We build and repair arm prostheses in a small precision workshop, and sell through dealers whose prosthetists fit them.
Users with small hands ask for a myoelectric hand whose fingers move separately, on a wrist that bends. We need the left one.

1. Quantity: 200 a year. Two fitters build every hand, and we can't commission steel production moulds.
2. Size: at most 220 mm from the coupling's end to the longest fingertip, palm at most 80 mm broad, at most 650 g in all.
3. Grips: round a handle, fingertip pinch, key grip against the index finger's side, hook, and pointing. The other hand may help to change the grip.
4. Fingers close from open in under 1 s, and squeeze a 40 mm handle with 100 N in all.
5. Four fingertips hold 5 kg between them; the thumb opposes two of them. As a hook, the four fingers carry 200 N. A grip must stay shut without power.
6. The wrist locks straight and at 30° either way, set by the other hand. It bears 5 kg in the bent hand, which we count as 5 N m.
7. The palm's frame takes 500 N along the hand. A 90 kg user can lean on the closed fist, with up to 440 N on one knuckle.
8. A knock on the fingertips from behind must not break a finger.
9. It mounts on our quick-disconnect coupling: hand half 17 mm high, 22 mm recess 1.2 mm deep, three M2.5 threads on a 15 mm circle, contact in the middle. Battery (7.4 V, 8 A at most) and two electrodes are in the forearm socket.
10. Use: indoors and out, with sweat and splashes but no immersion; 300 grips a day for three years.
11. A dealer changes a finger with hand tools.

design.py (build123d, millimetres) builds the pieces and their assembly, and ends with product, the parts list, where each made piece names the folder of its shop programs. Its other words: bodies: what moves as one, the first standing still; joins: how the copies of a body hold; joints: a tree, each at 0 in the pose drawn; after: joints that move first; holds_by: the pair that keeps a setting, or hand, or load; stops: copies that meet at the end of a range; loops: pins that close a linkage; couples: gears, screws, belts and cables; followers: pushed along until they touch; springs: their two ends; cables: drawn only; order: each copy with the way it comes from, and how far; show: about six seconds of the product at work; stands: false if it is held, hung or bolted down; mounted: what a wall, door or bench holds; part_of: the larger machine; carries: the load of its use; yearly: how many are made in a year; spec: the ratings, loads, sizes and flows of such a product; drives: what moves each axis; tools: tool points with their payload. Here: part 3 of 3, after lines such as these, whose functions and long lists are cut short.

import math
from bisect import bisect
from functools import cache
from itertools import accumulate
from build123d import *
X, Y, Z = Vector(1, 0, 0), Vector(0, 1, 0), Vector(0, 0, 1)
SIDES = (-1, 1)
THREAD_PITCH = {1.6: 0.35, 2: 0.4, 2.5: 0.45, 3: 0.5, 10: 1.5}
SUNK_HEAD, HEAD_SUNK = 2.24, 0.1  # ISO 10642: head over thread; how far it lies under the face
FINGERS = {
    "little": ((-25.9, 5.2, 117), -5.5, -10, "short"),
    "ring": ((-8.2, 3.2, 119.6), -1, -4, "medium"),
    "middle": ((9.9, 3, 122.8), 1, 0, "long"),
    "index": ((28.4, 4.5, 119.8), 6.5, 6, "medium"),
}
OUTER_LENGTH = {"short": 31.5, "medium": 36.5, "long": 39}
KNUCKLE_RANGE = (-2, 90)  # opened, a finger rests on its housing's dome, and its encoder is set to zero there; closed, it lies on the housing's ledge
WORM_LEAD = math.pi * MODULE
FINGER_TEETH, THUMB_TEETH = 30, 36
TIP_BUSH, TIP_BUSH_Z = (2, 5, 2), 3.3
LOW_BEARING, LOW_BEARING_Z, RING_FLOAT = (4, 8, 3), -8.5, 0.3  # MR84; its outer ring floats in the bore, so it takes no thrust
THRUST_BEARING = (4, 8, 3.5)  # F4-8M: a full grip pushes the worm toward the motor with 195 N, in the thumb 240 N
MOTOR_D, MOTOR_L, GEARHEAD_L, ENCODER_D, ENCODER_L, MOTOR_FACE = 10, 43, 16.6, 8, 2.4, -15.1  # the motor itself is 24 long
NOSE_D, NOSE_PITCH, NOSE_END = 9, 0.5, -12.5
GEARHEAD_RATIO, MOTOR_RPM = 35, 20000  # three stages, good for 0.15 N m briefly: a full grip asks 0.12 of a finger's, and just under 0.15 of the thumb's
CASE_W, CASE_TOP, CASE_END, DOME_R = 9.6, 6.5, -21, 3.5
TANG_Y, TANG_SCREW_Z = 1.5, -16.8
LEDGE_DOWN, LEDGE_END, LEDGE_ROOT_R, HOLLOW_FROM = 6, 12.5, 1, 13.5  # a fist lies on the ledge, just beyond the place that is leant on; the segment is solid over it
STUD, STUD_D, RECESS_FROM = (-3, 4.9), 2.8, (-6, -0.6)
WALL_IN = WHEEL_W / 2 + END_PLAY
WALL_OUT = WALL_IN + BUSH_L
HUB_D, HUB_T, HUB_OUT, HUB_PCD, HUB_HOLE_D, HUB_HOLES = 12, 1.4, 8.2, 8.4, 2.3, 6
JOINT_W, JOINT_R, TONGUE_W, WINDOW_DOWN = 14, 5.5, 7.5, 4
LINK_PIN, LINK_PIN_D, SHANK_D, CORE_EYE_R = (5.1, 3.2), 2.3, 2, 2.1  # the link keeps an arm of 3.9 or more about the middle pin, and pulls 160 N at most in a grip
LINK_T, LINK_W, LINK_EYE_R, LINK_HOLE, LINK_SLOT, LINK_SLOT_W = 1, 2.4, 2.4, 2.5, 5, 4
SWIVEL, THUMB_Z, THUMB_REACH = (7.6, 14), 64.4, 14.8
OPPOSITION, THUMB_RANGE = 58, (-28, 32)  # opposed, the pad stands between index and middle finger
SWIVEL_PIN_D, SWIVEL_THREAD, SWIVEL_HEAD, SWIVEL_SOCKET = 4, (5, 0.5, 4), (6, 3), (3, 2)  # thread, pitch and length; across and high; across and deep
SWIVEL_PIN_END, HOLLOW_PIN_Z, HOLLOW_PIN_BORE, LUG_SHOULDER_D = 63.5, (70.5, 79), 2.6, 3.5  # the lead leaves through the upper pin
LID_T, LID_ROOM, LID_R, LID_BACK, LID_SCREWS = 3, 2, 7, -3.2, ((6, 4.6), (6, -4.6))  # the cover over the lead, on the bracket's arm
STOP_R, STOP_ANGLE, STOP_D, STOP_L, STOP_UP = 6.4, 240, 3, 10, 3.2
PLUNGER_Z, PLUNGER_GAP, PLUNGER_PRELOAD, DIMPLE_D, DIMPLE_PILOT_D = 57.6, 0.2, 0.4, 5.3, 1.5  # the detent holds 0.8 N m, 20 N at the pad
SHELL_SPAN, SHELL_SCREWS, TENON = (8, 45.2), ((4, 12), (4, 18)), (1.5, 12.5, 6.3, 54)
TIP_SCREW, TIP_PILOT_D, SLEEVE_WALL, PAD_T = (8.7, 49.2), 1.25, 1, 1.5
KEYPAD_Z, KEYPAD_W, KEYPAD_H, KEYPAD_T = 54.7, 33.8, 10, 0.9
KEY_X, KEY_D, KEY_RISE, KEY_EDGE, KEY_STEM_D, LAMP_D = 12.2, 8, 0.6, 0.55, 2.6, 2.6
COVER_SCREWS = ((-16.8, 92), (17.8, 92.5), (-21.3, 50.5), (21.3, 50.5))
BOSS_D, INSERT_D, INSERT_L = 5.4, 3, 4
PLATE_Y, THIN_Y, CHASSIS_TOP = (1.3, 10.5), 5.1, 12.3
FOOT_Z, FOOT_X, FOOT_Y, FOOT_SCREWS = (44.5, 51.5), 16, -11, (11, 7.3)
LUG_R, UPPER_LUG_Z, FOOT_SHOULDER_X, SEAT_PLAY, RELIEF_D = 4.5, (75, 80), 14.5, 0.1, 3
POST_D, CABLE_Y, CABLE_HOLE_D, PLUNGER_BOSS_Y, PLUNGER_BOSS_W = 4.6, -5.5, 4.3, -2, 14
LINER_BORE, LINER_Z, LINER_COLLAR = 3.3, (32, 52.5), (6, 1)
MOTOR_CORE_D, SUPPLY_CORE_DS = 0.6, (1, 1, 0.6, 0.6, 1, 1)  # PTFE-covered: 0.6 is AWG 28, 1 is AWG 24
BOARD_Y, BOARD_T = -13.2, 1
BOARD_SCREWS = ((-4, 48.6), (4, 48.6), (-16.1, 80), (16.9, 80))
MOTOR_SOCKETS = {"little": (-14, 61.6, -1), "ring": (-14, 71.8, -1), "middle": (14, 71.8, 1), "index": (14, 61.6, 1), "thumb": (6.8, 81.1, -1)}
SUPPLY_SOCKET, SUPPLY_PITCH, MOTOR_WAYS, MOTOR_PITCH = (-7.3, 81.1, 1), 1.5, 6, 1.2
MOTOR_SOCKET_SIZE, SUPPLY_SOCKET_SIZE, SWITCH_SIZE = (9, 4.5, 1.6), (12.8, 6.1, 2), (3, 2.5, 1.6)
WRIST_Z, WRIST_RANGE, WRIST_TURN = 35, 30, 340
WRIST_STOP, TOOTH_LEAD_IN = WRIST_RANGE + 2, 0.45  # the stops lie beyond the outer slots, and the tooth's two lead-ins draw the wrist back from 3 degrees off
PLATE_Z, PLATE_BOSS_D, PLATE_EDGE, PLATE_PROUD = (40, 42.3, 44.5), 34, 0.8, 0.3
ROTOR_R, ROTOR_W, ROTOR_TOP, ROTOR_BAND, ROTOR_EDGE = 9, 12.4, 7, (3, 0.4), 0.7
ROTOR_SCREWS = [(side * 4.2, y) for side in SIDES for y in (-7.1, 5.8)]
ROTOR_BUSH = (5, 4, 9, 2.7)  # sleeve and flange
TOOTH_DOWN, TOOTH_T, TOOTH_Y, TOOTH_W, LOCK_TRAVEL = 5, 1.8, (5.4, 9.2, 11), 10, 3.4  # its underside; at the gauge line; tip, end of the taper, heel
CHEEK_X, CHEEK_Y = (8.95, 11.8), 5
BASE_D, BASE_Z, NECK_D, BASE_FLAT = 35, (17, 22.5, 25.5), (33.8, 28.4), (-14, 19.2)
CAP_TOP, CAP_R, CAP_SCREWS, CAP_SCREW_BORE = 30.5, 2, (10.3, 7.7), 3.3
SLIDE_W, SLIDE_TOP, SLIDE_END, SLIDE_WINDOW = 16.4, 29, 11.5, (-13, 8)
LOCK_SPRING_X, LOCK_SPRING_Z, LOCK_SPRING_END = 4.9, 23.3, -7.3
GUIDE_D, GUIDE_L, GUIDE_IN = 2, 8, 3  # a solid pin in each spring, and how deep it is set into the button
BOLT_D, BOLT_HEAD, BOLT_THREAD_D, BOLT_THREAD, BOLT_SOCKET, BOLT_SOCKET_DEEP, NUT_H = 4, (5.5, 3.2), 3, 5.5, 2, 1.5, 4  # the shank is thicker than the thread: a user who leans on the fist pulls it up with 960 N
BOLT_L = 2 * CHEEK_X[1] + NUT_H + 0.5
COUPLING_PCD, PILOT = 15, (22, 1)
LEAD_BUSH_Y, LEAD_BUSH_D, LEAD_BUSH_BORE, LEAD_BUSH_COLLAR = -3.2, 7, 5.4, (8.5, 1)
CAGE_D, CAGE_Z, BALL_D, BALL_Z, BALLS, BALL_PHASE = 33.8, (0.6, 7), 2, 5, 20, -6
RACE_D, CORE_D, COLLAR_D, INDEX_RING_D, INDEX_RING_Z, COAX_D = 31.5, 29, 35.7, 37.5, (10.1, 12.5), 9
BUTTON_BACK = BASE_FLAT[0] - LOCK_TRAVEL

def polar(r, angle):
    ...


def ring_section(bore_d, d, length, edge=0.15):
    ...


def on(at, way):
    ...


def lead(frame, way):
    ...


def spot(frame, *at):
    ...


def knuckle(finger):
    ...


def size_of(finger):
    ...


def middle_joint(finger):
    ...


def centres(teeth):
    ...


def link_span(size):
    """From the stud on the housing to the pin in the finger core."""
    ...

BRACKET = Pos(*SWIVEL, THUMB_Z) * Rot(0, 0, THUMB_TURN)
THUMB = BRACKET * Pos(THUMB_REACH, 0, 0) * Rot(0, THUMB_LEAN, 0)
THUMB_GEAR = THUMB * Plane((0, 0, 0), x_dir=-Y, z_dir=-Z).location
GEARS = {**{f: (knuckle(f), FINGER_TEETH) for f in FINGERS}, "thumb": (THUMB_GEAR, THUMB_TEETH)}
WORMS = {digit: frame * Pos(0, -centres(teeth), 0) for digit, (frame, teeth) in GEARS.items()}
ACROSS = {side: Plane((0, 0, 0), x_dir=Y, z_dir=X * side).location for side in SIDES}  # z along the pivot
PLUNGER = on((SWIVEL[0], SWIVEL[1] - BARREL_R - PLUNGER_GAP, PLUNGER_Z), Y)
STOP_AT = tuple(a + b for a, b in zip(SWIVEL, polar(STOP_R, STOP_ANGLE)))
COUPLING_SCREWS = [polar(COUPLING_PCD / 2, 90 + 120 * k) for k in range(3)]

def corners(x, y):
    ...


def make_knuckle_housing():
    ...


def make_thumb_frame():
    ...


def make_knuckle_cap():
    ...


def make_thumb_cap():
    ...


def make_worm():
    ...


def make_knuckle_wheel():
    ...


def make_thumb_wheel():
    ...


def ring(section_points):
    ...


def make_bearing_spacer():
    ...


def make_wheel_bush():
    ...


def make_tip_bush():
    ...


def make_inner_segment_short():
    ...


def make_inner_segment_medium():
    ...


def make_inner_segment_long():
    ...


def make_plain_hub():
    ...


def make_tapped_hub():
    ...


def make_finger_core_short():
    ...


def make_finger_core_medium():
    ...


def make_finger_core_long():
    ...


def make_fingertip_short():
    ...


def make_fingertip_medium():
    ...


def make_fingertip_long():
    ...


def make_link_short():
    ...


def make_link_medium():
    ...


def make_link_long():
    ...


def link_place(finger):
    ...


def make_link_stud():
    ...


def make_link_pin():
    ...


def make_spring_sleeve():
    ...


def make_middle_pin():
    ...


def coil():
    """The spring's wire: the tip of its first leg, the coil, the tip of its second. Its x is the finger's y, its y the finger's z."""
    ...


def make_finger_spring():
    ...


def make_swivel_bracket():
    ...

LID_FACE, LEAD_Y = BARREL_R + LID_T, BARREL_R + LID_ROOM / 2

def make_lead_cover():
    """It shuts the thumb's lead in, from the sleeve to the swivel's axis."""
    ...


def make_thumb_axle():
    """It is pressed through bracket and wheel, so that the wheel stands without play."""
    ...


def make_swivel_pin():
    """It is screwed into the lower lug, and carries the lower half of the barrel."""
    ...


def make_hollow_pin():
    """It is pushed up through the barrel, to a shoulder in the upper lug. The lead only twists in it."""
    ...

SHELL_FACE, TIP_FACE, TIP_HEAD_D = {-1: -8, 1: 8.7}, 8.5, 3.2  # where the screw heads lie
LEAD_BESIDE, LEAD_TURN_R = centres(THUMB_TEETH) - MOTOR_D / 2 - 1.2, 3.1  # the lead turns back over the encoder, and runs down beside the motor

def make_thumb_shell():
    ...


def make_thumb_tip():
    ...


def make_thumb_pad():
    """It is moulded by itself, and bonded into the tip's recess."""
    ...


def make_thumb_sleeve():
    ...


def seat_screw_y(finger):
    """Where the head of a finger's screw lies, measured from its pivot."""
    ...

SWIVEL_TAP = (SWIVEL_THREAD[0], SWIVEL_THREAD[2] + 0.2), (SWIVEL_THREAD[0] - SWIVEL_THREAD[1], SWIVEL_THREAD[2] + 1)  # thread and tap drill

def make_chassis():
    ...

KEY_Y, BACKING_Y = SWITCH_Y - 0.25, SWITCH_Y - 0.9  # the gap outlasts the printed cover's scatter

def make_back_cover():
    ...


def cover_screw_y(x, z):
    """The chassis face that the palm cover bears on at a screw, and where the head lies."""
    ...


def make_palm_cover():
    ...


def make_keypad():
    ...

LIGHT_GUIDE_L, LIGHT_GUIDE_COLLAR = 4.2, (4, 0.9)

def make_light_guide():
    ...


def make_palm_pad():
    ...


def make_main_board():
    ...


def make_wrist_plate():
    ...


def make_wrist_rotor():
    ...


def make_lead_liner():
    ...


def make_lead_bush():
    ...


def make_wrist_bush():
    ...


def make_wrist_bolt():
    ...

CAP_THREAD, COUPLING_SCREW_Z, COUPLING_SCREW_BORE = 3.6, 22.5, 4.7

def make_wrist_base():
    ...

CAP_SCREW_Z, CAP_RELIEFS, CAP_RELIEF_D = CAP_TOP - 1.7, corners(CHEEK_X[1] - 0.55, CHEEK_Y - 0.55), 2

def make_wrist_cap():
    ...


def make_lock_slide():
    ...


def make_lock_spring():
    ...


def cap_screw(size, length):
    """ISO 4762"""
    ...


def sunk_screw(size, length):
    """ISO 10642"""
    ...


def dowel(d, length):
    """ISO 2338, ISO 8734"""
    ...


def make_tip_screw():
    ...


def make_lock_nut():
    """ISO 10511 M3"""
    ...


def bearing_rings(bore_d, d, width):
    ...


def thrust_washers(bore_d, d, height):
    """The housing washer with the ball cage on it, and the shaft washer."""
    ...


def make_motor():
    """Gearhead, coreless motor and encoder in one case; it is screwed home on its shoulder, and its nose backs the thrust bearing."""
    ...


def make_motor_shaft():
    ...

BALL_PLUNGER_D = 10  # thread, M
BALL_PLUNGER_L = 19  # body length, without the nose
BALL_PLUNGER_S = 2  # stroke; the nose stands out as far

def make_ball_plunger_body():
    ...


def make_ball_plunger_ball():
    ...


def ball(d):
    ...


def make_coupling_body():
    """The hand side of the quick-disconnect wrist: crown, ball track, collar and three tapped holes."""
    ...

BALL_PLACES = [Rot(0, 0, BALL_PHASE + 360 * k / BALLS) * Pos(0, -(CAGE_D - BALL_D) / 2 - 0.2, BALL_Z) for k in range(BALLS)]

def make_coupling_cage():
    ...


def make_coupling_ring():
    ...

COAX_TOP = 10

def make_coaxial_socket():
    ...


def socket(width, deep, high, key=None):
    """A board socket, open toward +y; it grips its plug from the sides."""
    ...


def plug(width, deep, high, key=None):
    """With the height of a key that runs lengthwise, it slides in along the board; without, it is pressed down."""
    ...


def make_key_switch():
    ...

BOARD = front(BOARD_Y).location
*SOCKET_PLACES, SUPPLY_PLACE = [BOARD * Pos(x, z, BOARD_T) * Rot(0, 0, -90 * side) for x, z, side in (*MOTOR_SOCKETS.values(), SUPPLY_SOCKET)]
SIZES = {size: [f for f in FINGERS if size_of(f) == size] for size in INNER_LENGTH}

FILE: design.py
if __name__ == "__main__":
    housing, knuckle_cap, knuckle_wheel, worm, spacer = make_knuckle_housing(), make_knuckle_cap(), make_knuckle_wheel(), make_worm(), make_bearing_spacer()
    plain_hub, tapped_hub, sleeve, middle_pin, spring = make_plain_hub(), make_tapped_hub(), make_spring_sleeve(), make_middle_pin(), make_finger_spring()
    medium_segment, medium_core, medium_tip, medium_link = make_inner_segment_medium(), make_finger_core_medium(), make_fingertip_medium(), make_link_medium()
    motor, motor_shaft, bush, wrist_bush, lock_spring = make_motor(), make_motor_shaft(), make_wheel_bush(), make_wrist_bush(), make_lock_spring()
    tip_bush, (low_inner, low_outer), (thrust_seat, thrust_washer) = make_tip_bush(), bearing_rings(*LOW_BEARING), thrust_washers(*THRUST_BEARING)
    coupling_ball, insert, switch = ball(BALL_D), ring([(1, -INSERT_L), (INSERT_D / 2, -INSERT_L), (INSERT_D / 2, 0), (1, 0)]), make_key_switch()
    motor_socket, motor_plug, link_stud, link_pin = socket(*MOTOR_SOCKET_SIZE), plug(*MOTOR_SOCKET_SIZE), make_link_stud(), make_link_pin()
    assembly = Compound(children=[
        Pos() * make_coupling_cage(),  # Coupling cage-1
        Pos() * make_coupling_ring(),  # Coupling ring-1
        *[place * coupling_ball for place in BALL_PLACES],  # Coupling ball
        Pos() * make_coupling_body(),  # Coupling body-1
        Pos(0, 0, CAGE_Z[1] + 0.05) * ring(ring_section(CORE_D, CAGE_D - 1, 0.65)),  # Coupling race-1
        Pos() * make_coaxial_socket(),  # Coaxial socket-1
        Pos() * make_wrist_base(),  # Wrist base-1
        Pos(0, LEAD_BUSH_Y, BASE_Z[0] - PILOT[1]) * make_lead_bush(),  # Lead bush-1
        *[Pos(x, y, COUPLING_SCREW_Z) * cap_screw(2.5, 12) for x, y in COUPLING_SCREWS],  # Coupling screw
        Pos() * make_lock_slide(),  # Lock slide-1
        *[on((side * LOCK_SPRING_X, BUTTON_BACK - GUIDE_IN, LOCK_SPRING_Z), Y) * dowel(GUIDE_D, GUIDE_L) for side in SIDES],  # Spring guide
        *[on((side * LOCK_SPRING_X, BUTTON_BACK, LOCK_SPRING_Z), Y) * lock_spring for side in SIDES],  # Lock spring
        Pos() * make_wrist_cap(),  # Wrist cap-1
        *[Pos(x, y, CAP_SCREW_Z) * cap_screw(1.6, 6) for x, y in corners(*CAP_SCREWS)],  # Cap screw
        on((-CHEEK_X[1], 0, WRIST_Z), X) * make_wrist_bolt(),  # Wrist bolt-1

        on((CHEEK_X[1], 0, WRIST_Z), X) * make_lock_nut(),  # Wrist nut-1
        Pos(0, 0, WRIST_Z) * make_wrist_rotor(),  # Wrist rotor-1
        *[on((side * (ROTOR_W / 2 + ROTOR_BUSH[3]), 0, WRIST_Z), -X * side) * wrist_bush for side in SIDES],  # Wrist bush
        Pos() * make_wrist_plate(),  # Wrist plate-1
        *[Pos(x, y, PLATE_Z[2] - HEAD_SUNK) * sunk_screw(2, 6) for x, y in ROTOR_SCREWS],  # Rotor screw
        *[on((x, y, PLATE_Z[0] + HEAD_SUNK), -Z) * sunk_screw(3, 10) for x, y in corners(*FOOT_SCREWS)],  # Plate screw
        Pos(0, CABLE_Y, 0) * make_lead_liner(),  # Lead liner-1
        Pos() * make_chassis(),  # Chassis-1
        Pos() * make_back_cover(),  # Back cover-1
        Pos() * make_keypad(),  # Keypad-1
        on((0, BACKING_Y + LIGHT_GUIDE_COLLAR[1], KEYPAD_Z), -Y) * make_light_guide(),  # Light guide-1
        *[on((x, PLATE_Y[0], z), Y) * insert for x, z in COVER_SCREWS],  # Cover insert
        Pos() * make_palm_cover(),  # Palm cover-1
        Pos() * make_palm_pad(),  # Palm pad-1
        *[on((x, cover_screw_y(x, z)[1], z), Y) * sunk_screw(2, 16) for x, z in COVER_SCREWS[:2]],  # Upper cover screw
        *[on((x, cover_screw_y(x, z)[1], z), Y) * sunk_screw(2, 12) for x, z in COVER_SCREWS[2:]],  # Lower cover screw
        BOARD * make_main_board(),  # Main board-1
        *[on((x, BOARD_Y - BOARD_T, z), -Y) * cap_screw(2, 5) for x, z in BOARD_SCREWS],  # Board screw
        *[BOARD * Pos(side * KEY_X, KEYPAD_Z, BOARD_T) * switch for side in SIDES],  # Key switch
        *[place * motor_socket for place in SOCKET_PLACES],  # Motor socket
        *[place * motor_plug for place in SOCKET_PLACES],  # Motor plug
        SUPPLY_PLACE * socket(*SUPPLY_SOCKET_SIZE, key=1),  # Supply socket-1
        SUPPLY_PLACE * plug(*SUPPLY_SOCKET_SIZE, key=1),  # Supply plug-1
        *[knuckle(f) * housing for f in FINGERS],  # Knuckle housing
        *[knuckle(f) * on((0, seat_screw_y(f), TANG_SCREW_Z), Y) * sunk_screw(3, 8) for f in FINGERS],  # Finger screw
        *[knuckle(f) * on((CASE_W / 2, 0, 0), -X) * knuckle_cap for f in FINGERS],  # Knuckle cap
        *[knuckle(f) * ACROSS[1] * knuckle_wheel for f in FINGERS],  # Knuckle wheel
        *[frame * ACROSS[side] * Pos(0, 0, WALL_IN) * bush for frame, _ in GEARS.values() for side in SIDES],  # Wheel bush
        *[place * worm for place in WORMS.values()],  # Worm
        *[place * Pos(0, 0, TIP_BUSH_Z) * tip_bush for place in WORMS.values()],  # Tip bush
        *[place * Pos(0, 0, LOW_BEARING_Z) * low_inner for place in WORMS.values()],  # Worm bearing inner
        *[place * Pos(0, 0, LOW_BEARING_Z) * low_outer for place in WORMS.values()],  # Worm bearing outer
        *[place * Pos(0, 0, NOSE_END + THRUST_BEARING[2]) * spacer for place in WORMS.values()],  # Bearing spacer
        *[place * Pos(0, 0, NOSE_END) * thrust_washer for place in WORMS.values()],  # Thrust bearing washer
        *[place * Pos(0, 0, NOSE_END) * thrust_seat for place in WORMS.values()],  # Thrust bearing seat
        *[place * motor for place in WORMS.values()],  # Gear motor
        *[place * motor_shaft for place in WORMS.values()],  # Gear motor shaft
        *[knuckle(f) * ACROSS[1] * plain_hub for f in FINGERS],  # Plain hub
        *[knuckle(f) * ACROSS[-1] * tapped_hub for f in FINGERS],  # Tapped hub
        *[knuckle(f) * on((HUB_OUT, 0, 0), X) * sunk_screw(2, 14) for f in FINGERS],  # Hub screw
        knuckle("little") * make_inner_segment_short(),  # Inner segment short-1
        *[knuckle(f) * medium_segment for f in SIZES["medium"]],  # Inner segment medium
        knuckle("middle") * make_inner_segment_long(),  # Inner segment long-1
        link_place("little") * make_link_short(),  # Link short-1
        *[link_place(f) * medium_link for f in SIZES["medium"]],  # Link medium
        link_place("middle") * make_link_long(),  # Link long-1
        middle_joint("little") * make_finger_core_short(),  # Finger core short-1
        *[middle_joint(f) * medium_core for f in SIZES["medium"]],  # Finger core medium
        middle_joint("middle") * make_finger_core_long(),  # Finger core long-1
        middle_joint("little") * make_fingertip_short(),  # Fingertip short-1
        *[middle_joint(f) * medium_tip for f in SIZES["medium"]],  # Fingertip medium
        middle_joint("middle") * make_fingertip_long(),  # Fingertip long-1
        *[middle_joint(f) * ACROSS[1] * spring for f in FINGERS],  # Finger spring
        *[middle_joint(f) * on((-TONGUE_W / 2, 0, 0), X) * sleeve for f in FINGERS],  # Spring sleeve
        *[middle_joint(f) * ACROSS[1] * middle_pin for f in FINGERS],  # Middle pin
        *[middle_joint(f) * ACROSS[side] * Pos(0, 0, JOINT_W / 2) * sunk_screw(2, 5) for f in FINGERS for side in SIDES],  # Pin screw
        *[middle_joint(f) * on((-TONGUE_W / 2, *LINK_PIN), X) * link_pin for f in FINGERS],  # Link pin
        *[knuckle(f) * on((-WALL_OUT, *STUD), X) * link_stud for f in FINGERS],  # Link stud
        BRACKET * make_swivel_bracket(),  # Swivel bracket-1
        Pos(*SWIVEL, FOOT_Z[0]) * make_swivel_pin(),  # Swivel pin-1
        Pos(*SWIVEL, HOLLOW_PIN_Z[0]) * make_hollow_pin(),  # Hollow pin-1
        BRACKET * make_lead_cover(),  # Lead cover-1
        *[BRACKET * on((x, LID_FACE, z), Y) * sunk_screw(2, 5) for x, z in LID_SCREWS],  # Lead cover screw
        Pos(*STOP_AT, FOOT_Z[0]) * dowel(STOP_D, STOP_L),  # Stop pin-1
        PLUNGER * make_ball_plunger_body(),  # Ball plunger-1
        PLUNGER * Pos(0, 0, -PLUNGER_PRELOAD) * make_ball_plunger_ball(),  # Plunger ball-1
        THUMB_GEAR * make_thumb_frame(),  # Thumb frame-1
        THUMB_GEAR * on((CASE_W / 2, 0, 0), -X) * make_thumb_cap(),  # Thumb cap-1
        THUMB_GEAR * ACROSS[1] * make_thumb_wheel(),  # Thumb wheel-1
        THUMB_GEAR * ACROSS[1] * make_thumb_axle(),  # Thumb axle-1
        THUMB * make_thumb_shell(),  # Thumb shell-1
        *[THUMB * on((out, SHELL_FACE[side], along), Y * side) * sunk_screw(2.5, 8) for side in SIDES for out, along in SHELL_SCREWS],  # Shell screw
        THUMB * make_thumb_sleeve(),  # Thumb sleeve-1
        THUMB * make_thumb_tip(),  # Thumb tip-1
        THUMB * make_thumb_pad(),  # Thumb pad-1
        THUMB * on((TIP_SCREW[0], -TIP_FACE, TIP_SCREW[1]), -Y) * make_tip_screw(),  # Tip screw-1
    ])


# The product

DIGITS = list(GEARS)
IN_CASE = ("Tip bush", "Worm bearing outer", "Thrust bearing seat", "Gear motor")
SUPPLY_VOLTS, MOTOR_RATED_AMPS, MOTOR_MNM_PER_A, GEARHEAD_YIELD, WORM_YIELD = 7.4, 0.6, 3.52, 0.73, 0.4
MOTOR_AMPS = {**dict.fromkeys(FINGERS, 1.35), "thumb": 1.65}  # the mean current of a full grip, which the controller holds by its pulse width; at full width a stalled motor takes 1.8 A
TRIP_AMPS = {**dict.fromkeys(FINGERS, 2), "thumb": 2.45}  # where each bridge would cut in by itself: above the ripple's crest, so only in a fault
SUPPLY_AMPS = 6.6
ANODISED, BLACK_ANODISED, NYLON, RUBBER = "satin aluminium", "#161617 anodised", "#2b2b2c plastic", "#1d1d1e rubber"
COUPLING = "quick-disconnect prosthetic wrist coupling with ball cage, rotation detent and coaxial socket"
GEAR_MOTOR = ("coreless gear motor 10 x 43 mm, 7.4 V, 3.6 ohm, 41 uH, 20000 rpm, three-stage steel planetary gearhead 35:1 of the maxon GPX 10 class, 0.1 N m continuous and 0.15 N m briefly, "
              "two-channel Hall encoder, lead from the middle of its end")
PLUNGER_UNIT = "ball plunger M10 x 19, slot, steel, reinforced spring, 57 to 103 N"
WORM_BEARING, THRUST_UNIT = "ball bearing MR84 4 x 8 x 3", "thrust ball bearing F4-8M 4 x 8 x 3.5"


def made(name, material, finish, **more):
    return {name: {"folder": name.lower().replace(" ", "_"), "material": material, "finish": finish, **more}}


def bought(name, what, material=None, finish=None, grams=None, **more):
    return {name: {"bought": what, **{key: value for key, value in dict(material=material, finish=finish, grams=grams).items() if value}, **more}}


def thread(d, start, end, pitch=None, male=False):
    return {"male": male, "d": d, "pitch": pitch or THREAD_PITCH[d], "from": list(start), "to": list(end)}


def copies(name, count):
    return [f"{name}-{k + 1}" for k in range(count)]


def of(digit, name):
    return f"{name}-{DIGITS.index(digit) + 1}"


def pair(digit, name):
    return [f"{name}-{2 * DIGITS.index(digit) + k}" for k in (1, 2)]


def sized(finger, name):
    return f"{name} {size_of(finger)}-{SIZES[size_of(finger)].index(finger) + 1}"


def case_of(digit):
    return [of(digit, f"Knuckle {piece}") if digit in FINGERS else f"Thumb {thumb_piece}-1" for piece, thumb_piece in (("housing", "frame"), ("cap", "cap"), ("wheel", "wheel"))]


def put(what, way=None, travel=None, **more):
    return {"put": [what] if isinstance(what, str) else what, **({"from": list(way), "travel": travel} if way else {}), **more}


def drive(digit, joint):
    ratio = GEARHEAD_RATIO * GEARS[digit][1]
    peak = MOTOR_AMPS[digit] * MOTOR_MNM_PER_A * ratio * GEARHEAD_YIELD * WORM_YIELD / 1000
    return {"joint": joint, "by": [of(digit, "Gear motor"), of(digit, "Gear motor shaft")], "rated": round(peak * MOTOR_RATED_AMPS / MOTOR_AMPS[digit], 2), "peak": round(peak, 2), "speed": round(MOTOR_RPM * 6 / ratio)}


def gear_steps(digit):
    frame, (case, cap, wheel), bushes = GEARS[digit][0], case_of(digit), pair(digit, "Wheel bush")
    down = lead(frame, -Z)
    return [put(case), put(bushes[0], lead(frame, -X), 6), put(of(digit, "Tip bush"), down, 30),
            put(wheel, lead(frame, X), 12), put(cap, lead(frame, X), 6), put(bushes[1], lead(frame, X), 6),
            {"put": [of(digit, "Worm")], "path": [[v * turns * WORM_LEAD for v in down] for turns in (5, 13)], "lead": WORM_LEAD, "at": spot(WORMS[digit], 0, 0, 0)},
            put([of(digit, "Worm bearing inner"), of(digit, "Worm bearing outer")], down, 18), put(of(digit, "Bearing spacer"), down, 15),
            put([of(digit, "Thrust bearing washer"), of(digit, "Thrust bearing seat")], down, 14),
            put([of(digit, "Gear motor"), of(digit, "Gear motor shaft")], down, 14)]


def finger_steps(f):
    frame = knuckle(f)
    right, left, up = lead(frame, X), lead(frame, -X), lead(frame, Z)
    outer = [put(sized(f, "Finger core")), put(sized(f, "Fingertip"), up, 36),  # it is moulded onto the core
             put(of(f, "Finger spring"), lead(frame, -Z), 14), put(of(f, "Spring sleeve"), right, 10)]
    return [*gear_steps(f), put(of(f, "Link stud"), left, 5), put(sized(f, "Link"), left, 5), put(sized(f, "Inner segment"), lead(frame, link_span(size_of(f)).normalized()), 55),
            put(of(f, "Tapped hub"), left, 10), put(of(f, "Plain hub"), right, 10), put(of(f, "Hub screw"), right, 16),
            {"group": f"{f} tip", "steps": outer}, put(f"@{f} tip", up, 16), put(of(f, "Middle pin"), right, 15),
            put(pair(f, "Pin screw")[0], left, 7), put(pair(f, "Pin screw")[1], right, 7), put(of(f, "Link pin"), left, 12)]


def finger_joints(f):
    frame, flex = knuckle(f), lead(knuckle(f), -X)
    return [{"name": f"{f} knuckle", "type": "hinge", "on": "palm", "moves": f"{f} inner", "at": spot(frame, 0, 0, 0), "axis": flex, "range": list(KNUCKLE_RANGE)},
            {"name": f"{f} middle joint", "type": "hinge", "on": f"{f} inner", "moves": f"{f} outer", "at": spot(middle_joint(f), 0, 0, 0), "axis": flex},
            {"name": f"{f} link", "type": "hinge", "on": "palm", "moves": f"{f} link", "at": spot(link_place(f), 0, 0, LINK_T / 2), "axis": flex}]


def stations(body_name, frame, *points):
    """Places and headings of a lead, given in a frame."""
    return [[body_name, spot(frame, *at), lead(frame, way)] for at, way in points]


def into_plug(place, size, along=0):
    return stations("palm", place, ((along, size[1] / 2 + 0.4, 0.6 * size[2]), -Y))


def finger_lead(f):
    """It comes up beside the board, so that it lies aside while the board is screwed down, and its plug is in view."""
    (x, y, z), (_, level, side) = spot(WORMS[f], 0, 0, MOTOR_FACE - MOTOR_L), MOTOR_SOCKETS[f]
    if f in ("little", "index"):
        way = [((x - side * 0.4, y - 3.6, min(level - 4.5, z - 2.6)), -Y), ((side * 20.2, -13.8, level - 1.6), (-side, -1, 1))]
    else:
        way = [(((x + side * 15.5) / 2, y, z - 2.6), X * side), ((side * 15.5, y + 1, z + 0.5), Z), ((side * 16.4, y - 1.2, level - 0.5), (side * 0.6, -1, 0.3)), ((side * 18.8, -12.8, level), -Y)]
    return {"d": MOTOR_CORE_D, "finish": "grey plastic", "through": [*stations("palm", Pos(), ((x, y, z), lead(WORMS[f], -Z)), *way), *into_plug(SOCKET_PLACES[DIGITS.index(f)], MOTOR_SOCKET_SIZE)]}


def supply_core(k):
    """The six are loose, so that they slide and bend singly; their bow in the chassis's window gives and takes 3 mm as the wrist bends."""
    shift, along = Pos(k // 2 - 1, k % 2 - 0.5, 0), SUPPLY_PITCH * (k - 2.5)
    wrist = stations("wrist base", shift, ((0, -1.5, COAX_TOP), Z), ((0, -2.8, BASE_Z[0]), (0, -0.2, 1)), ((0, -3.5, BASE_Z[1]), (0, -0.05, 1)))
    palm = stations("palm", shift, *(((0, CABLE_Y, z), Z) for z in LINER_Z), ((-8.5, 1, 63.5), Z), ((-0.8, -3.5, 73.5), (0.3, -0.5, 1)))
    notch = stations("palm", Pos(), ((-0.3, BOARD_Y + 1.4, SUPPLY_SOCKET[1] + along), -Y))
    return {"d": SUPPLY_CORE_DS[k], "finish": "black plastic", "through": [*wrist, *palm, *notch, *into_plug(SUPPLY_PLACE, SUPPLY_SOCKET_SIZE, -along)]}


# The thumb's lead is a round bundle of six loose cores. From the shell's mouth to the neck of its cover it has 22 mm free, across the end of the flexion axle,
# and bends to a radius of 9 at the least. It then turns into the barrel and rises on the swivel's axis, where it only twists.
# From the barrel's mouth to the top of the lug a thin PTFE sleeve, 2.2 across, is shrunk over it; the cores are drawn without it
THUMB_WAY = [
    *stations("thumb", THUMB, ((centres(THUMB_TEETH), 0, MOTOR_L - MOTOR_FACE), Z), ((LEAD_BESIDE + LEAD_TURN_R, 0, MOTOR_L - MOTOR_FACE + LEAD_TURN_R), -X),
              *(((LEAD_BESIDE, 0, z), -Z) for z in (MOTOR_L - MOTOR_FACE, 43)), ((7.2, 4.1, 33), (0.3, 0.42, -1)), ((10.1, 7.4, 22), (0.08, 0.2, -1)), ((9.7, 8.4, 15), (-0.22, 0.08, -1)),
              ((7.5, LEAD_Y, SHELL_SPAN[0]), (-0.36, 0, -1))),
    *stations("thumb swivel", BRACKET, ((4, LEAD_Y, 0.95), (-1, 0, 0.14)), ((0, 4.4, 1.8), (0, -1, 0.12)), ((0, 0, HOLLOW_PIN_Z[0] - THUMB_Z), Z)),
    *stations("palm", Pos(), ((*SWIVEL, UPPER_LUG_Z[1]), Z), ((SWIVEL[0] - 0.5, SWIVEL[1] - 3.3, UPPER_LUG_Z[1] + 3.3), (-0.25, -1, 0)), ((2, -3, MOTOR_SOCKETS["thumb"][1]), -Y))]


def thumb_core(k):
    through, out, along = [], Vector(lead(THUMB, polar(1, 60 * k))), MOTOR_PITCH * (k - 2.5)
    for body_name, at, way in THUMB_WAY:
        out = (out - Vector(way).normalized() * out.dot(Vector(way).normalized())).normalized()
        through.append([body_name, spot(Pos(at), *(out * MOTOR_CORE_D)), way])
    notch = stations("palm", Pos(), ((2, BOARD_Y + 0.5, MOTOR_SOCKETS["thumb"][1] + along), -Y))
    return {"d": MOTOR_CORE_D, "finish": "grey plastic", "through": [*through, *notch, *into_plug(SOCKET_PLACES[-1], MOTOR_SOCKET_SIZE, along)]}


COIL_ENDS = coil()[0], coil()[2]
WRIST_STEPS = [
    put(["Coupling body-1", "Coupling race-1", "Coaxial socket-1", "Coupling cage-1", "Coupling ring-1", *copies("Coupling ball", BALLS)]),
    {"group": "base", "steps": [put("Wrist base-1"), put("Lead bush-1", (0, 0, -1), 12)]},
    put("@base", (0, 0, 1), 5), put(copies("Coupling screw", 3), (0, 0, 1), 30), put(copies("Lock spring", 2), (0, -1, 0), 14),
    {"group": "slide", "steps": [put("Lock slide-1"), put(copies("Spring guide", 2), (0, -1, 0), 12)]}, put("@slide", (0, -1, 0), 32),
    put("Wrist cap-1", (0, 0, 1), 16), put(copies("Cap screw", 4), (0, 0, 1), 14),
]
HAND_STEPS = [
    put("Chassis-1"), put(["Ball plunger-1", "Plunger ball-1"], (0, -1, 0), 20),
    *(step for f in FINGERS for step in ({"group": f"{f} finger", "steps": finger_steps(f)}, put(f"@{f} finger", lead(knuckle(f), Z), 60), put(of(f, "Finger screw"), lead(knuckle(f), Y), 12))),
    put("Palm cover-1", (0, 1, 0), 20), put("Palm pad-1", (0, 1, 0), 5),
    {"group": "thumb", "steps": [*gear_steps("thumb"), put("Thumb shell-1", lead(THUMB, Z), 46), put(copies("Shell screw", 4)[:2], lead(THUMB, -Y), 10), put(copies("Shell screw", 4)[2:], lead(THUMB, Y), 10),
                                 put("Swivel bracket-1", lead(BRACKET, -X), 22), put("Thumb axle-1", lead(THUMB, Y), 20)]},
    put("@thumb", (0, 1, 0), 25), put("Hollow pin-1", (0, 0, -1), 38), put("Swivel pin-1", (0, 0, -1), 22), put("Stop pin-1", (0, 0, -1), 12),
    put("Lead cover-1", lead(BRACKET, Y), 10), put(copies("Lead cover screw", 2), lead(BRACKET, Y), 8),  # once the thumb's lead, still without its plug, is threaded up the hollow pin
    {"group": "rotor", "steps": [put("Wrist rotor-1"), put("Wrist bush-1", (-1, 0, 0), 6), put("Wrist bush-2", (1, 0, 0), 6), put("Wrist plate-1", (0, 0, 1), 6), put(copies("Rotor screw", 4), (0, 0, 1), 8),
                                 put("Lead liner-1", (0, 0, 1), 14)]},
    put("@rotor", (0, 0, -1), 10), put(copies("Plate screw", 4), (0, 0, -1), 12),
]
# The supply lead's cores are threaded up the wrist bare, and then go into their plug. The board is screwed down with all leads laid aside, and they are plugged in on top of it.
CLOSING_STEPS = [
    {"group": "board", "steps": [put("Main board-1"), put([*copies("Key switch", 2), *copies("Motor socket", 5), "Supply socket-1"], (0, -1, 0), 5)]},
    put("@board", (0, -1, 0), 10), put(copies("Board screw", 4), (0, -1, 0), 8),
    put("Supply plug-1", path=[[3.7, 0, 0], [0, -5, 0]]), put(copies("Motor plug", 5), (0, -1, 0), 5),
    {"group": "back", "steps": [put("Back cover-1"), put(copies("Cover insert", 4), (0, 1, 0), 8), put("Light guide-1", (0, 1, 0), 25), put("Keypad-1", (0, -1, 0), 8)]},
    put("@back", (0, -1, 0), 25), put([*copies("Upper cover screw", 2), *copies("Lower cover screw", 2)], (0, 1, 0), 25),
    put("Thumb sleeve-1", in_place="opened"),  # it is stretched and drawn on
    {"group": "thumb tip", "steps": [put("Thumb tip-1"), put("Thumb pad-1", lead(THUMB, -X), 18)]},
    put("@thumb tip", lead(THUMB, Z), 12), put("Tip screw-1", lead(THUMB, -Y), 10),
]


def grip(angle, fingers=FINGERS):
    return {f"{f} knuckle": angle for f in fingers}


product = {
    "name": "Myoelectric prosthetic hand, small, left, with flexion wrist",
    "yearly": 200,
    "pieces": {
        **made("Wrist base", "aluminium 7075-T6", BLACK_ANODISED), **made("Wrist cap", "aluminium 7075-T6", ANODISED),
        **made("Lock slide", "stainless steel 420", "stainless steel"), **made("Lock spring", "stainless steel 304", "stainless steel"),  # slide and rotor are of bar tempered to 32 HRC
        **made("Wrist bolt", "alloy steel 42CrMo4", "blackened steel", threads=[thread(3, (0, 0, BOLT_L - BOLT_THREAD), (0, 0, BOLT_L), male=True)]),
        **made("Wrist rotor", "stainless steel 420", "stainless steel"), **made("Wrist bush", "nickel silver", "nickel silver"),
        **made("Lead liner", "acetal (POM)", "black plastic"), **made("Lead bush", "acetal (POM)", "black plastic"),
        **made("Wrist plate", "aluminium 7075-T6", ANODISED),
        **made("Chassis", "aluminium 7075-T6", BLACK_ANODISED, threads=[thread(SWIVEL_THREAD[0], (*SWIVEL, FOOT_Z[0]), (*SWIVEL, FOOT_Z[0] + SWIVEL_TAP[0][1]), SWIVEL_THREAD[1])]),
        **made("Back cover", "PA12", NYLON), **made("Palm cover", "PA12", NYLON), **made("Palm pad", "rubber NBR", RUBBER),
        **made("Keypad", "rubber NBR", RUBBER), **made("Light guide", "acrylic", "grey plastic"), **made("Main board", "FR4", "green"),
        **made("Knuckle housing", "aluminium 7075-T6", ANODISED), **made("Knuckle cap", "aluminium 7075-T6", ANODISED),
        **made("Knuckle wheel", "alloy steel 42CrMo4", "blackened steel"), **made("Worm", "stainless steel 420", "hardened steel"),
        **made("Bearing spacer", "stainless steel 303", "stainless steel"), **made("Wheel bush", "phosphor bronze", "bronze"), **made("Tip bush", "phosphor bronze", "bronze"),
        **made("Plain hub", "stainless steel 420", "stainless steel"), **made("Tapped hub", "stainless steel 420", "stainless steel"),
        **{name: piece for size in SIZES for name, piece in {
            **made(f"Inner segment {size}", "PA12", NYLON), **made(f"Link {size}", "stainless spring steel 301", "stainless steel"),
            **made(f"Finger core {size}", "aluminium 7075-T6", BLACK_ANODISED),
            **made(f"Fingertip {size}", "silicone", RUBBER)}.items()},  # the index's is carbon-filled, for touch screens
        **made("Finger spring", "stainless spring steel 301", "stainless steel"), **made("Spring sleeve", "phosphor bronze", "bronze"),
        **made("Middle pin", "stainless steel 303", "stainless steel"),
        **made("Swivel bracket", "stainless steel 420", "blackened steel"), **made("Thumb frame", "aluminium 7075-T6", BLACK_ANODISED),
        **made("Thumb cap", "aluminium 7075-T6", BLACK_ANODISED), **made("Thumb wheel", "alloy steel 42CrMo4", "blackened steel"),
        **made("Thumb axle", "alloy steel 42CrMo4", "blackened steel"), **made("Thumb shell", "PA12", NYLON), **made("Thumb tip", "PA12", NYLON),
        **made("Thumb pad", "rubber NBR", RUBBER), **made("Thumb sleeve", "silicone", RUBBER),
        **made("Link stud", "stainless steel 420", "hardened steel"), **made("Link pin", "stainless steel 420", "hardened steel"),
        **made("Swivel pin", "stainless steel 420", "stainless steel", threads=[thread(SWIVEL_THREAD[0], (0, 0, 2 * SWIVEL_THREAD[1]), (0, 0, SWIVEL_THREAD[2]), SWIVEL_THREAD[1], male=True)]),
        **made("Hollow pin", "phosphor bronze", "bronze"), **made("Lead cover", "PA12", NYLON),
        **bought("Coupling cage", COUPLING, "acetal (POM)", "black plastic", 2), **bought("Coupling ring", COUPLING, "acetal (POM)", "black plastic", 1),
        **bought("Coupling ball", COUPLING, "hardened steel", "chrome", 0.03), **bought("Coupling race", COUPLING, "hardened steel", "steel", 1),
        **bought("Coupling body", COUPLING, "steel", "blackened steel", 48, threads=[thread(2.5, (x, y, BASE_Z[0] - PILOT[1] - 0.2), (x, y, BASE_Z[0] - 9)) for x, y in COUPLING_SCREWS]),
        **bought("Coaxial socket", COUPLING, "acetal (POM)", "white plastic", 2),
        **bought("Gear motor", GEAR_MOTOR, "steel", "steel", 19.5, threads=[thread(NOSE_D, (0, 0, MOTOR_FACE), (0, 0, NOSE_END), NOSE_PITCH, male=True)]),
        **bought("Gear motor shaft", GEAR_MOTOR, "steel", "steel", 0.5),
        **bought("Worm bearing inner", WORM_BEARING, "bearing steel", "steel", 0.2), **bought("Worm bearing outer", WORM_BEARING, "bearing steel", "steel", 0.4),
        **bought("Thrust bearing washer", THRUST_UNIT, "bearing steel", "steel", 0.25), **bought("Thrust bearing seat", THRUST_UNIT, "bearing steel", "steel", 0.5),
        **bought("Ball plunger", PLUNGER_UNIT, "mild steel", "blackened steel", 8, threads=[thread(BALL_PLUNGER_D, (0, 0, -BALL_PLUNGER_L), (0, 0, 0), male=True)]),
        **bought("Plunger ball", PLUNGER_UNIT, "hardened steel", "hardened steel", 0.89),
        **bought("Motor socket", "board socket Molex Pico-EZmate 78171-5006, 6 way, 2.5 A", "PA6", "white plastic", 0.08),
        **bought("Motor plug", "keyed plug Molex Pico-EZmate 78172-5006, 6 way, 2.5 A", "PA6", "black plastic", 0.05),
        **bought("Supply socket", "board socket Molex Pico-Lock 504050-0691, 6 way, 3.5 A a way", "PA6", "black plastic", 0.2),
        **bought("Supply plug", "keyed plug Molex Pico-Lock 504051-0601, 6 way, 3.5 A a way", "PA6", "white plastic", 0.1),
        **bought("Key switch", "tactile switch Omron B3U-1000P, 12 V 50 mA, 1.5 N", "PA6", "black plastic", 0.02),
        **bought("Coupling screw", "ISO4762 M2.5x12"), **bought("Cap screw", "ISO4762 M1.6x6 12.9"), **bought("Wrist nut", "ISO10511 M3"),
        **bought("Rotor screw", "ISO10642 M2x6"), **bought("Plate screw", "ISO10642 M3x10"), **bought("Cover insert", "INSERT M2x4"),
        **bought("Upper cover screw", "ISO10642 M2x16"), **bought("Lower cover screw", "ISO10642 M2x12"), **bought("Board screw", "ISO4762 M2x5"),
        **bought("Finger screw", "ISO10642 M3x8"), **bought("Hub screw", "ISO10642 M2x14"), **bought("Pin screw", "ISO10642 M2x5"),
        **bought("Shell screw", "ISO10642 M2.5x8"), **bought("Lead cover screw", "ISO10642 M2x5"),
        **bought("Tip screw", "countersunk thread-forming screw for plastics 1.6 x 4", "steel", "blackened steel", 0.07, threads=[thread(1.6, (0, 0, -4), (0, 0, -0.8), -0.6, male=True)]),
        **bought("Spring guide", "stainless dowel pin 2 m6 x 8, ISO 2338", "stainless steel 303", "stainless steel", 0.2),
        **bought("Stop pin", "hardened dowel pin 3 m6 x 10, steel, ISO 8734", "hardened steel, 60 HRC", "ground steel", 0.55),
    },
    "bodies": {
        "socket": ["Coupling cage-1", "Coupling ring-1", *copies("Coupling ball", BALLS)],
        "wrist base": ["Coupling body-1", "Coupling race-1", "Coaxial socket-1", "Wrist base-1", "Lead bush-1", *copies("Coupling screw", 3), *copies("Lock spring", 2), "Wrist cap-1",
                       *copies("Cap screw", 4), "Wrist bolt-1", "Wrist nut-1"],
        "lock slide": ["Lock slide-1", *copies("Spring guide", 2)],
        "palm": ["Wrist rotor-1", *copies("Wrist bush", 2), "Wrist plate-1", *copies("Rotor screw", 4), *copies("Plate screw", 4), "Lead liner-1", "Chassis-1", "Back cover-1", "Keypad-1",
                 "Light guide-1", *copies("Cover insert", 4), "Palm cover-1", "Palm pad-1", *copies("Upper cover screw", 2), *copies("Lower cover screw", 2), "Main board-1",
                 *copies("Board screw", 4), *copies("Key switch", 2), *copies("Motor socket", 5), *copies("Motor plug", 5), "Supply socket-1", "Supply plug-1",
                 "Swivel pin-1", "Hollow pin-1", "Stop pin-1", "Ball plunger-1", *copies("Wheel bush", 8),
                 *(c for name in ("Knuckle housing", "Finger screw", "Knuckle cap", "Link stud", *IN_CASE) for c in copies(name, 4))],
        **{f"{f} inner": [sized(f, "Inner segment"), *(of(f, name) for name in ("Knuckle wheel", "Plain hub", "Tapped hub", "Hub screw", "Middle pin", "Finger spring")), *pair(f, "Pin screw")] for f in FINGERS},
        **{f"{f} outer": [sized(f, "Finger core"), sized(f, "Fingertip"), of(f, "Spring sleeve"), of(f, "Link pin")] for f in FINGERS},
        **{f"{f} link": [sized(f, "Link")] for f in FINGERS},
        **{f"{d} worm": [of(d, name) for name in ("Worm", "Worm bearing inner", "Bearing spacer", "Thrust bearing washer", "Gear motor shaft")] for d in DIGITS},
        "thumb swivel": ["Swivel bracket-1", "Thumb axle-1", "Thumb wheel-1", "Lead cover-1", *copies("Lead cover screw", 2)],
        "plunger ball": ["Plunger ball-1"],
        "thumb": ["Thumb frame-1", "Thumb cap-1", *pair("thumb", "Wheel bush"), *(of("thumb", name) for name in IN_CASE),
                  "Thumb shell-1", *copies("Shell screw", 4), "Thumb sleeve-1", "Thumb tip-1", "Thumb pad-1", "Tip screw-1"],
    },
    "joins": [
        *([c, "Lock slide-1", "glue"] for c in copies("Spring guide", 2)), *([c, "Wrist rotor-1", "press"] for c in copies("Wrist bush", 2)),
        *([c, "Back cover-1", "press"] for c in copies("Cover insert", 4)),  # they are knurled and melted in
        ["Keypad-1", "Back cover-1", "glue"], ["Light guide-1", "Back cover-1", "glue"], ["Palm pad-1", "Palm cover-1", "glue"],
        *([c, "Main board-1", "solder"] for c in (*copies("Key switch", 2), *copies("Motor socket", 5), "Supply socket-1")),
        *([of(d, "Motor plug"), of(d, "Motor socket"), "press"] for d in DIGITS), ["Supply plug-1", "Supply socket-1", "press"],  # the plugs click into their sockets
        *(join for d in DIGITS for case, cap, _ in [case_of(d)] for join in (
            [cap, case, "press"], [pair(d, "Wheel bush")[0], case, "press"], [pair(d, "Wheel bush")[1], cap, "press"], [of(d, "Tip bush"), case, "press"],
            [of(d, "Worm bearing inner"), of(d, "Worm"), "glue"])),
        *(join for f in FINGERS for core in [sized(f, "Finger core")] for join in (
            [sized(f, "Fingertip"), core, "overmould"], [of(f, "Spring sleeve"), core, "press"], [of(f, "Link pin"), core, "press"],
            [of(f, "Link stud"), of(f, "Knuckle housing"), "press"])),
        ["Stop pin-1", "Chassis-1", "glue"], ["Hollow pin-1", "Chassis-1", "glue"], ["Thumb axle-1", "Swivel bracket-1", "press"], ["Thumb axle-1", "Thumb wheel-1", "press"],
        ["Thumb pad-1", "Thumb tip-1", "glue"], ["Thumb sleeve-1", "Thumb shell-1", "press"],  # the sleeve holds by its stretch
    ],

    "joints": [
        {"name": "wrist rotation", "type": "hinge", "on": "socket", "moves": "wrist base", "at": [0, 0, BALL_Z], "axis": [0, 0, 1], "range": [-WRIST_TURN / 2, WRIST_TURN / 2],
         "holds_by": ["Coupling cage-1", "Coupling body-1"]},  # the coupling's own detent holds it, in steps of 15 degrees
        {"name": "wrist lock", "type": "slide", "on": "wrist base", "moves": "lock slide", "at": [0, 0, SLIDE_TOP - 1.5], "axis": [0, 1, 0], "range": [0, LOCK_TRAVEL]},
        {"name": "wrist flexion", "type": "hinge", "on": "wrist base", "moves": "palm", "at": [0, 0, WRIST_Z], "axis": [-1, 0, 0], "range": [-WRIST_STOP, WRIST_STOP],
         "after": {"wrist lock": LOCK_TRAVEL}, "holds_by": ["Lock slide-1", "Wrist rotor-1"]},
        *(joint for f in FINGERS for joint in finger_joints(f)),
        {"name": "thumb opposition", "type": "hinge", "on": "palm", "moves": "thumb swivel", "at": [*SWIVEL, THUMB_Z], "axis": [0, 0, 1], "range": [0, OPPOSITION],
         "holds_by": ["Plunger ball-1", "Swivel bracket-1"]},
        {"name": "thumb detent", "type": "slide", "on": "palm", "moves": "plunger ball", "at": spot(PLUNGER, 0, 0, 0), "axis": [0, -1, 0], "range": [-PLUNGER_PRELOAD, BALL_PLUNGER_S - PLUNGER_PRELOAD]},
        {"name": "thumb flexion", "type": "hinge", "on": "thumb swivel", "moves": "thumb", "at": spot(THUMB, 0, 0, 0), "axis": lead(THUMB, -Y), "range": list(THUMB_RANGE),
         "after": {"thumb opposition": OPPOSITION}},  # it also flexes in the side position, until its pad meets the index or that finger's housing
        *({"name": f"{d} worm", "type": "hinge", "on": "palm" if d in FINGERS else "thumb", "moves": f"{d} worm", "at": spot(WORMS[d], 0, 0, 0), "axis": lead(WORMS[d], Z)} for d in DIGITS),
    ],
    "stops": [{"joint": "wrist lock", "at": 0, "between": ["Lock slide-1", "Wrist rotor-1"]}, {"joint": "wrist lock", "at": LOCK_TRAVEL, "between": ["Lock slide-1", "Wrist base-1"]},
              *({"joint": "wrist flexion", "at": side * WRIST_STOP, "between": ["Wrist plate-1", "Wrist base-1"]} for side in SIDES),
              *({"joint": "thumb opposition", "at": angle, "between": ["Swivel bracket-1", "Stop pin-1"]} for angle in (0, OPPOSITION)),
              *({"joint": "thumb flexion", "at": angle, "between": ["Thumb frame-1", "Swivel bracket-1"]} for angle in THUMB_RANGE),
              *({"joint": f"{f} knuckle", "at": angle, "between": [sized(f, "Inner segment"), of(f, "Knuckle housing")]} for f in FINGERS for angle in KNUCKLE_RANGE)],
    "loops": [{"between": [f"{f} link", f"{f} outer"], "at": spot(middle_joint(f), -WALL_OUT - LINK_T / 2, *LINK_PIN), "axis": lead(knuckle(f), X)} for f in FINGERS],
    "couples": [{"follows": f"{d} worm", "drive": f"{d} knuckle" if d in FINGERS else "thumb flexion", "ratio": -GEARS[d][1], "between": [of(d, "Worm"), case_of(d)[2]]} for d in DIGITS],
    "followers": [{"joint": "thumb detent", "between": ["Plunger ball-1", "Swivel bracket-1"], "toward": -1}],
    "springs": [*({"copy": f"Lock spring-{k + 1}", "from": ["lock slide", [side * LOCK_SPRING_X, BUTTON_BACK, LOCK_SPRING_Z]],
                   "to": ["wrist base", [side * LOCK_SPRING_X, LOCK_SPRING_END, LOCK_SPRING_Z]]} for k, side in enumerate(SIDES)),
                *({"copy": of(f, "Finger spring"), "from": [f"{f} outer", spot(middle_joint(f) * ACROSS[1], *COIL_ENDS[0])],
                   "to": [f"{f} inner", spot(middle_joint(f) * ACROSS[1], *COIL_ENDS[1])]} for f in FINGERS)],
    "drives": [*(drive(f, f"{f} knuckle") for f in FINGERS), drive("thumb", "thumb flexion")],
    # Each fingertip bears a quarter of the 5 kg that the bent wrist is rated for, and the thumb opposes two of them.
    "tools": [*({"on": sized(f, "Fingertip"), "at": spot(middle_joint(f), 0, 9.5, OUTER_LENGTH[size_of(f)] - 7), "payload_kg": 1.25} for f in FINGERS),
              {"on": "Thumb pad-1", "at": spot(THUMB, -7, 0, 65), "payload_kg": 2.5}],
    # Rails: 7.4 V, 6.6 A at most, from the battery and power switch in the arm's socket, through the coaxial socket and the supply lead (two AWG 24 cores a pole,
    # and two thin ones for the electrodes) to J6, a 7 A fuse and a reverse-polarity transistor; 3.3 V, 60 mA, from the board's regulator, for radio controller and encoders.
    # Motors: little and ring on bridge U2 (J1, J2), middle and index on U3 (J3, J4), the thumb on both halves of U4 (J5). The controller pulses them at 100 kHz, reads each shunt
    # in the middle of the pulse, and holds the mean at 1.35 A, the thumb's at 1.65 A: a crest of 1.6 and 1.8 A, and 5.6 A from the battery. The bridges' own limit lies above that.
    # They bear 1.5 A a half, 2 A at the crest, and report a fault. A digit's current is cut 0.2 s after it stalls, and the worm holds without a brake.
    # Each six-core lead also feeds that motor's encoder and brings back both its channels. The two keys sit on the board; the socket's switch cuts all drives.
    "cables": [*(supply_core(k) for k in range(len(SUPPLY_CORE_DS))), *(finger_lead(f) for f in FINGERS), *(thumb_core(k) for k in range(MOTOR_WAYS))],
    # Every screw in metal, the plunger and the gearheads' noses go in with thread lock; worms, pivots and the detent are greased.
    "order": [*WRIST_STEPS, {"group": "hand", "steps": HAND_STEPS},
              put("@hand", (0, 0, 1), 16, aside={c: [0, LOCK_TRAVEL, 0] for c in ("Lock slide-1", *copies("Spring guide", 2))}),
              put("Wrist bolt-1", (-1, 0, 0), 30), put("Wrist nut-1", (1, 0, 0), 6), *CLOSING_STEPS],
    "show": [{"move": grip(48), "seconds": 0.5}, {"move": {"thumb flexion": 18}, "seconds": 0.4}, {"move": {"thumb flexion": -10, **grip(0)}, "seconds": 0.6},
             {"move": {"thumb opposition": OPPOSITION}, "seconds": 0.6}, {"move": {**grip(88, ("little", "ring")), "middle knuckle": 56.5, "index knuckle": 54, "thumb flexion": -2}, "seconds": 0.9},
             {"move": {"wrist lock": LOCK_TRAVEL}, "seconds": 0.2}, {"move": {"wrist flexion": WRIST_RANGE, "wrist rotation": 120}, "seconds": 1},
             {"move": {**grip(0), "thumb flexion": -26}, "seconds": 0.8}, {"move": {"wrist flexion": 0, "wrist rotation": 0, "thumb flexion": 0}, "seconds": 0.9},
             {"move": {"wrist lock": 0, "thumb opposition": 0}, "seconds": 0.5}],
    "stands": False, "mounted": ["Coupling cage-1", "Coupling ring-1"], "part_of": "arm prosthesis",
    "carries": [{"on": [sized(f, "Inner segment") for f in FINGERS], "newtons": 200, "way": [0, 0, 1]}],
    "spec": {"grams": 545, "size": [104, None, 200], "volts": SUPPLY_VOLTS,
             "loads": [{"joint": "wrist flexion", "newton_metres": 5}, {"on": "Chassis-1", "newtons": 500, "way": [0, 0, -1]},
                       {"on": "Knuckle housing-3", "newtons": 440, "way": [0, 0, -1], "at": spot(knuckle("middle"), 0, LEDGE_END - 2, -LEDGE_DOWN)}]},
}
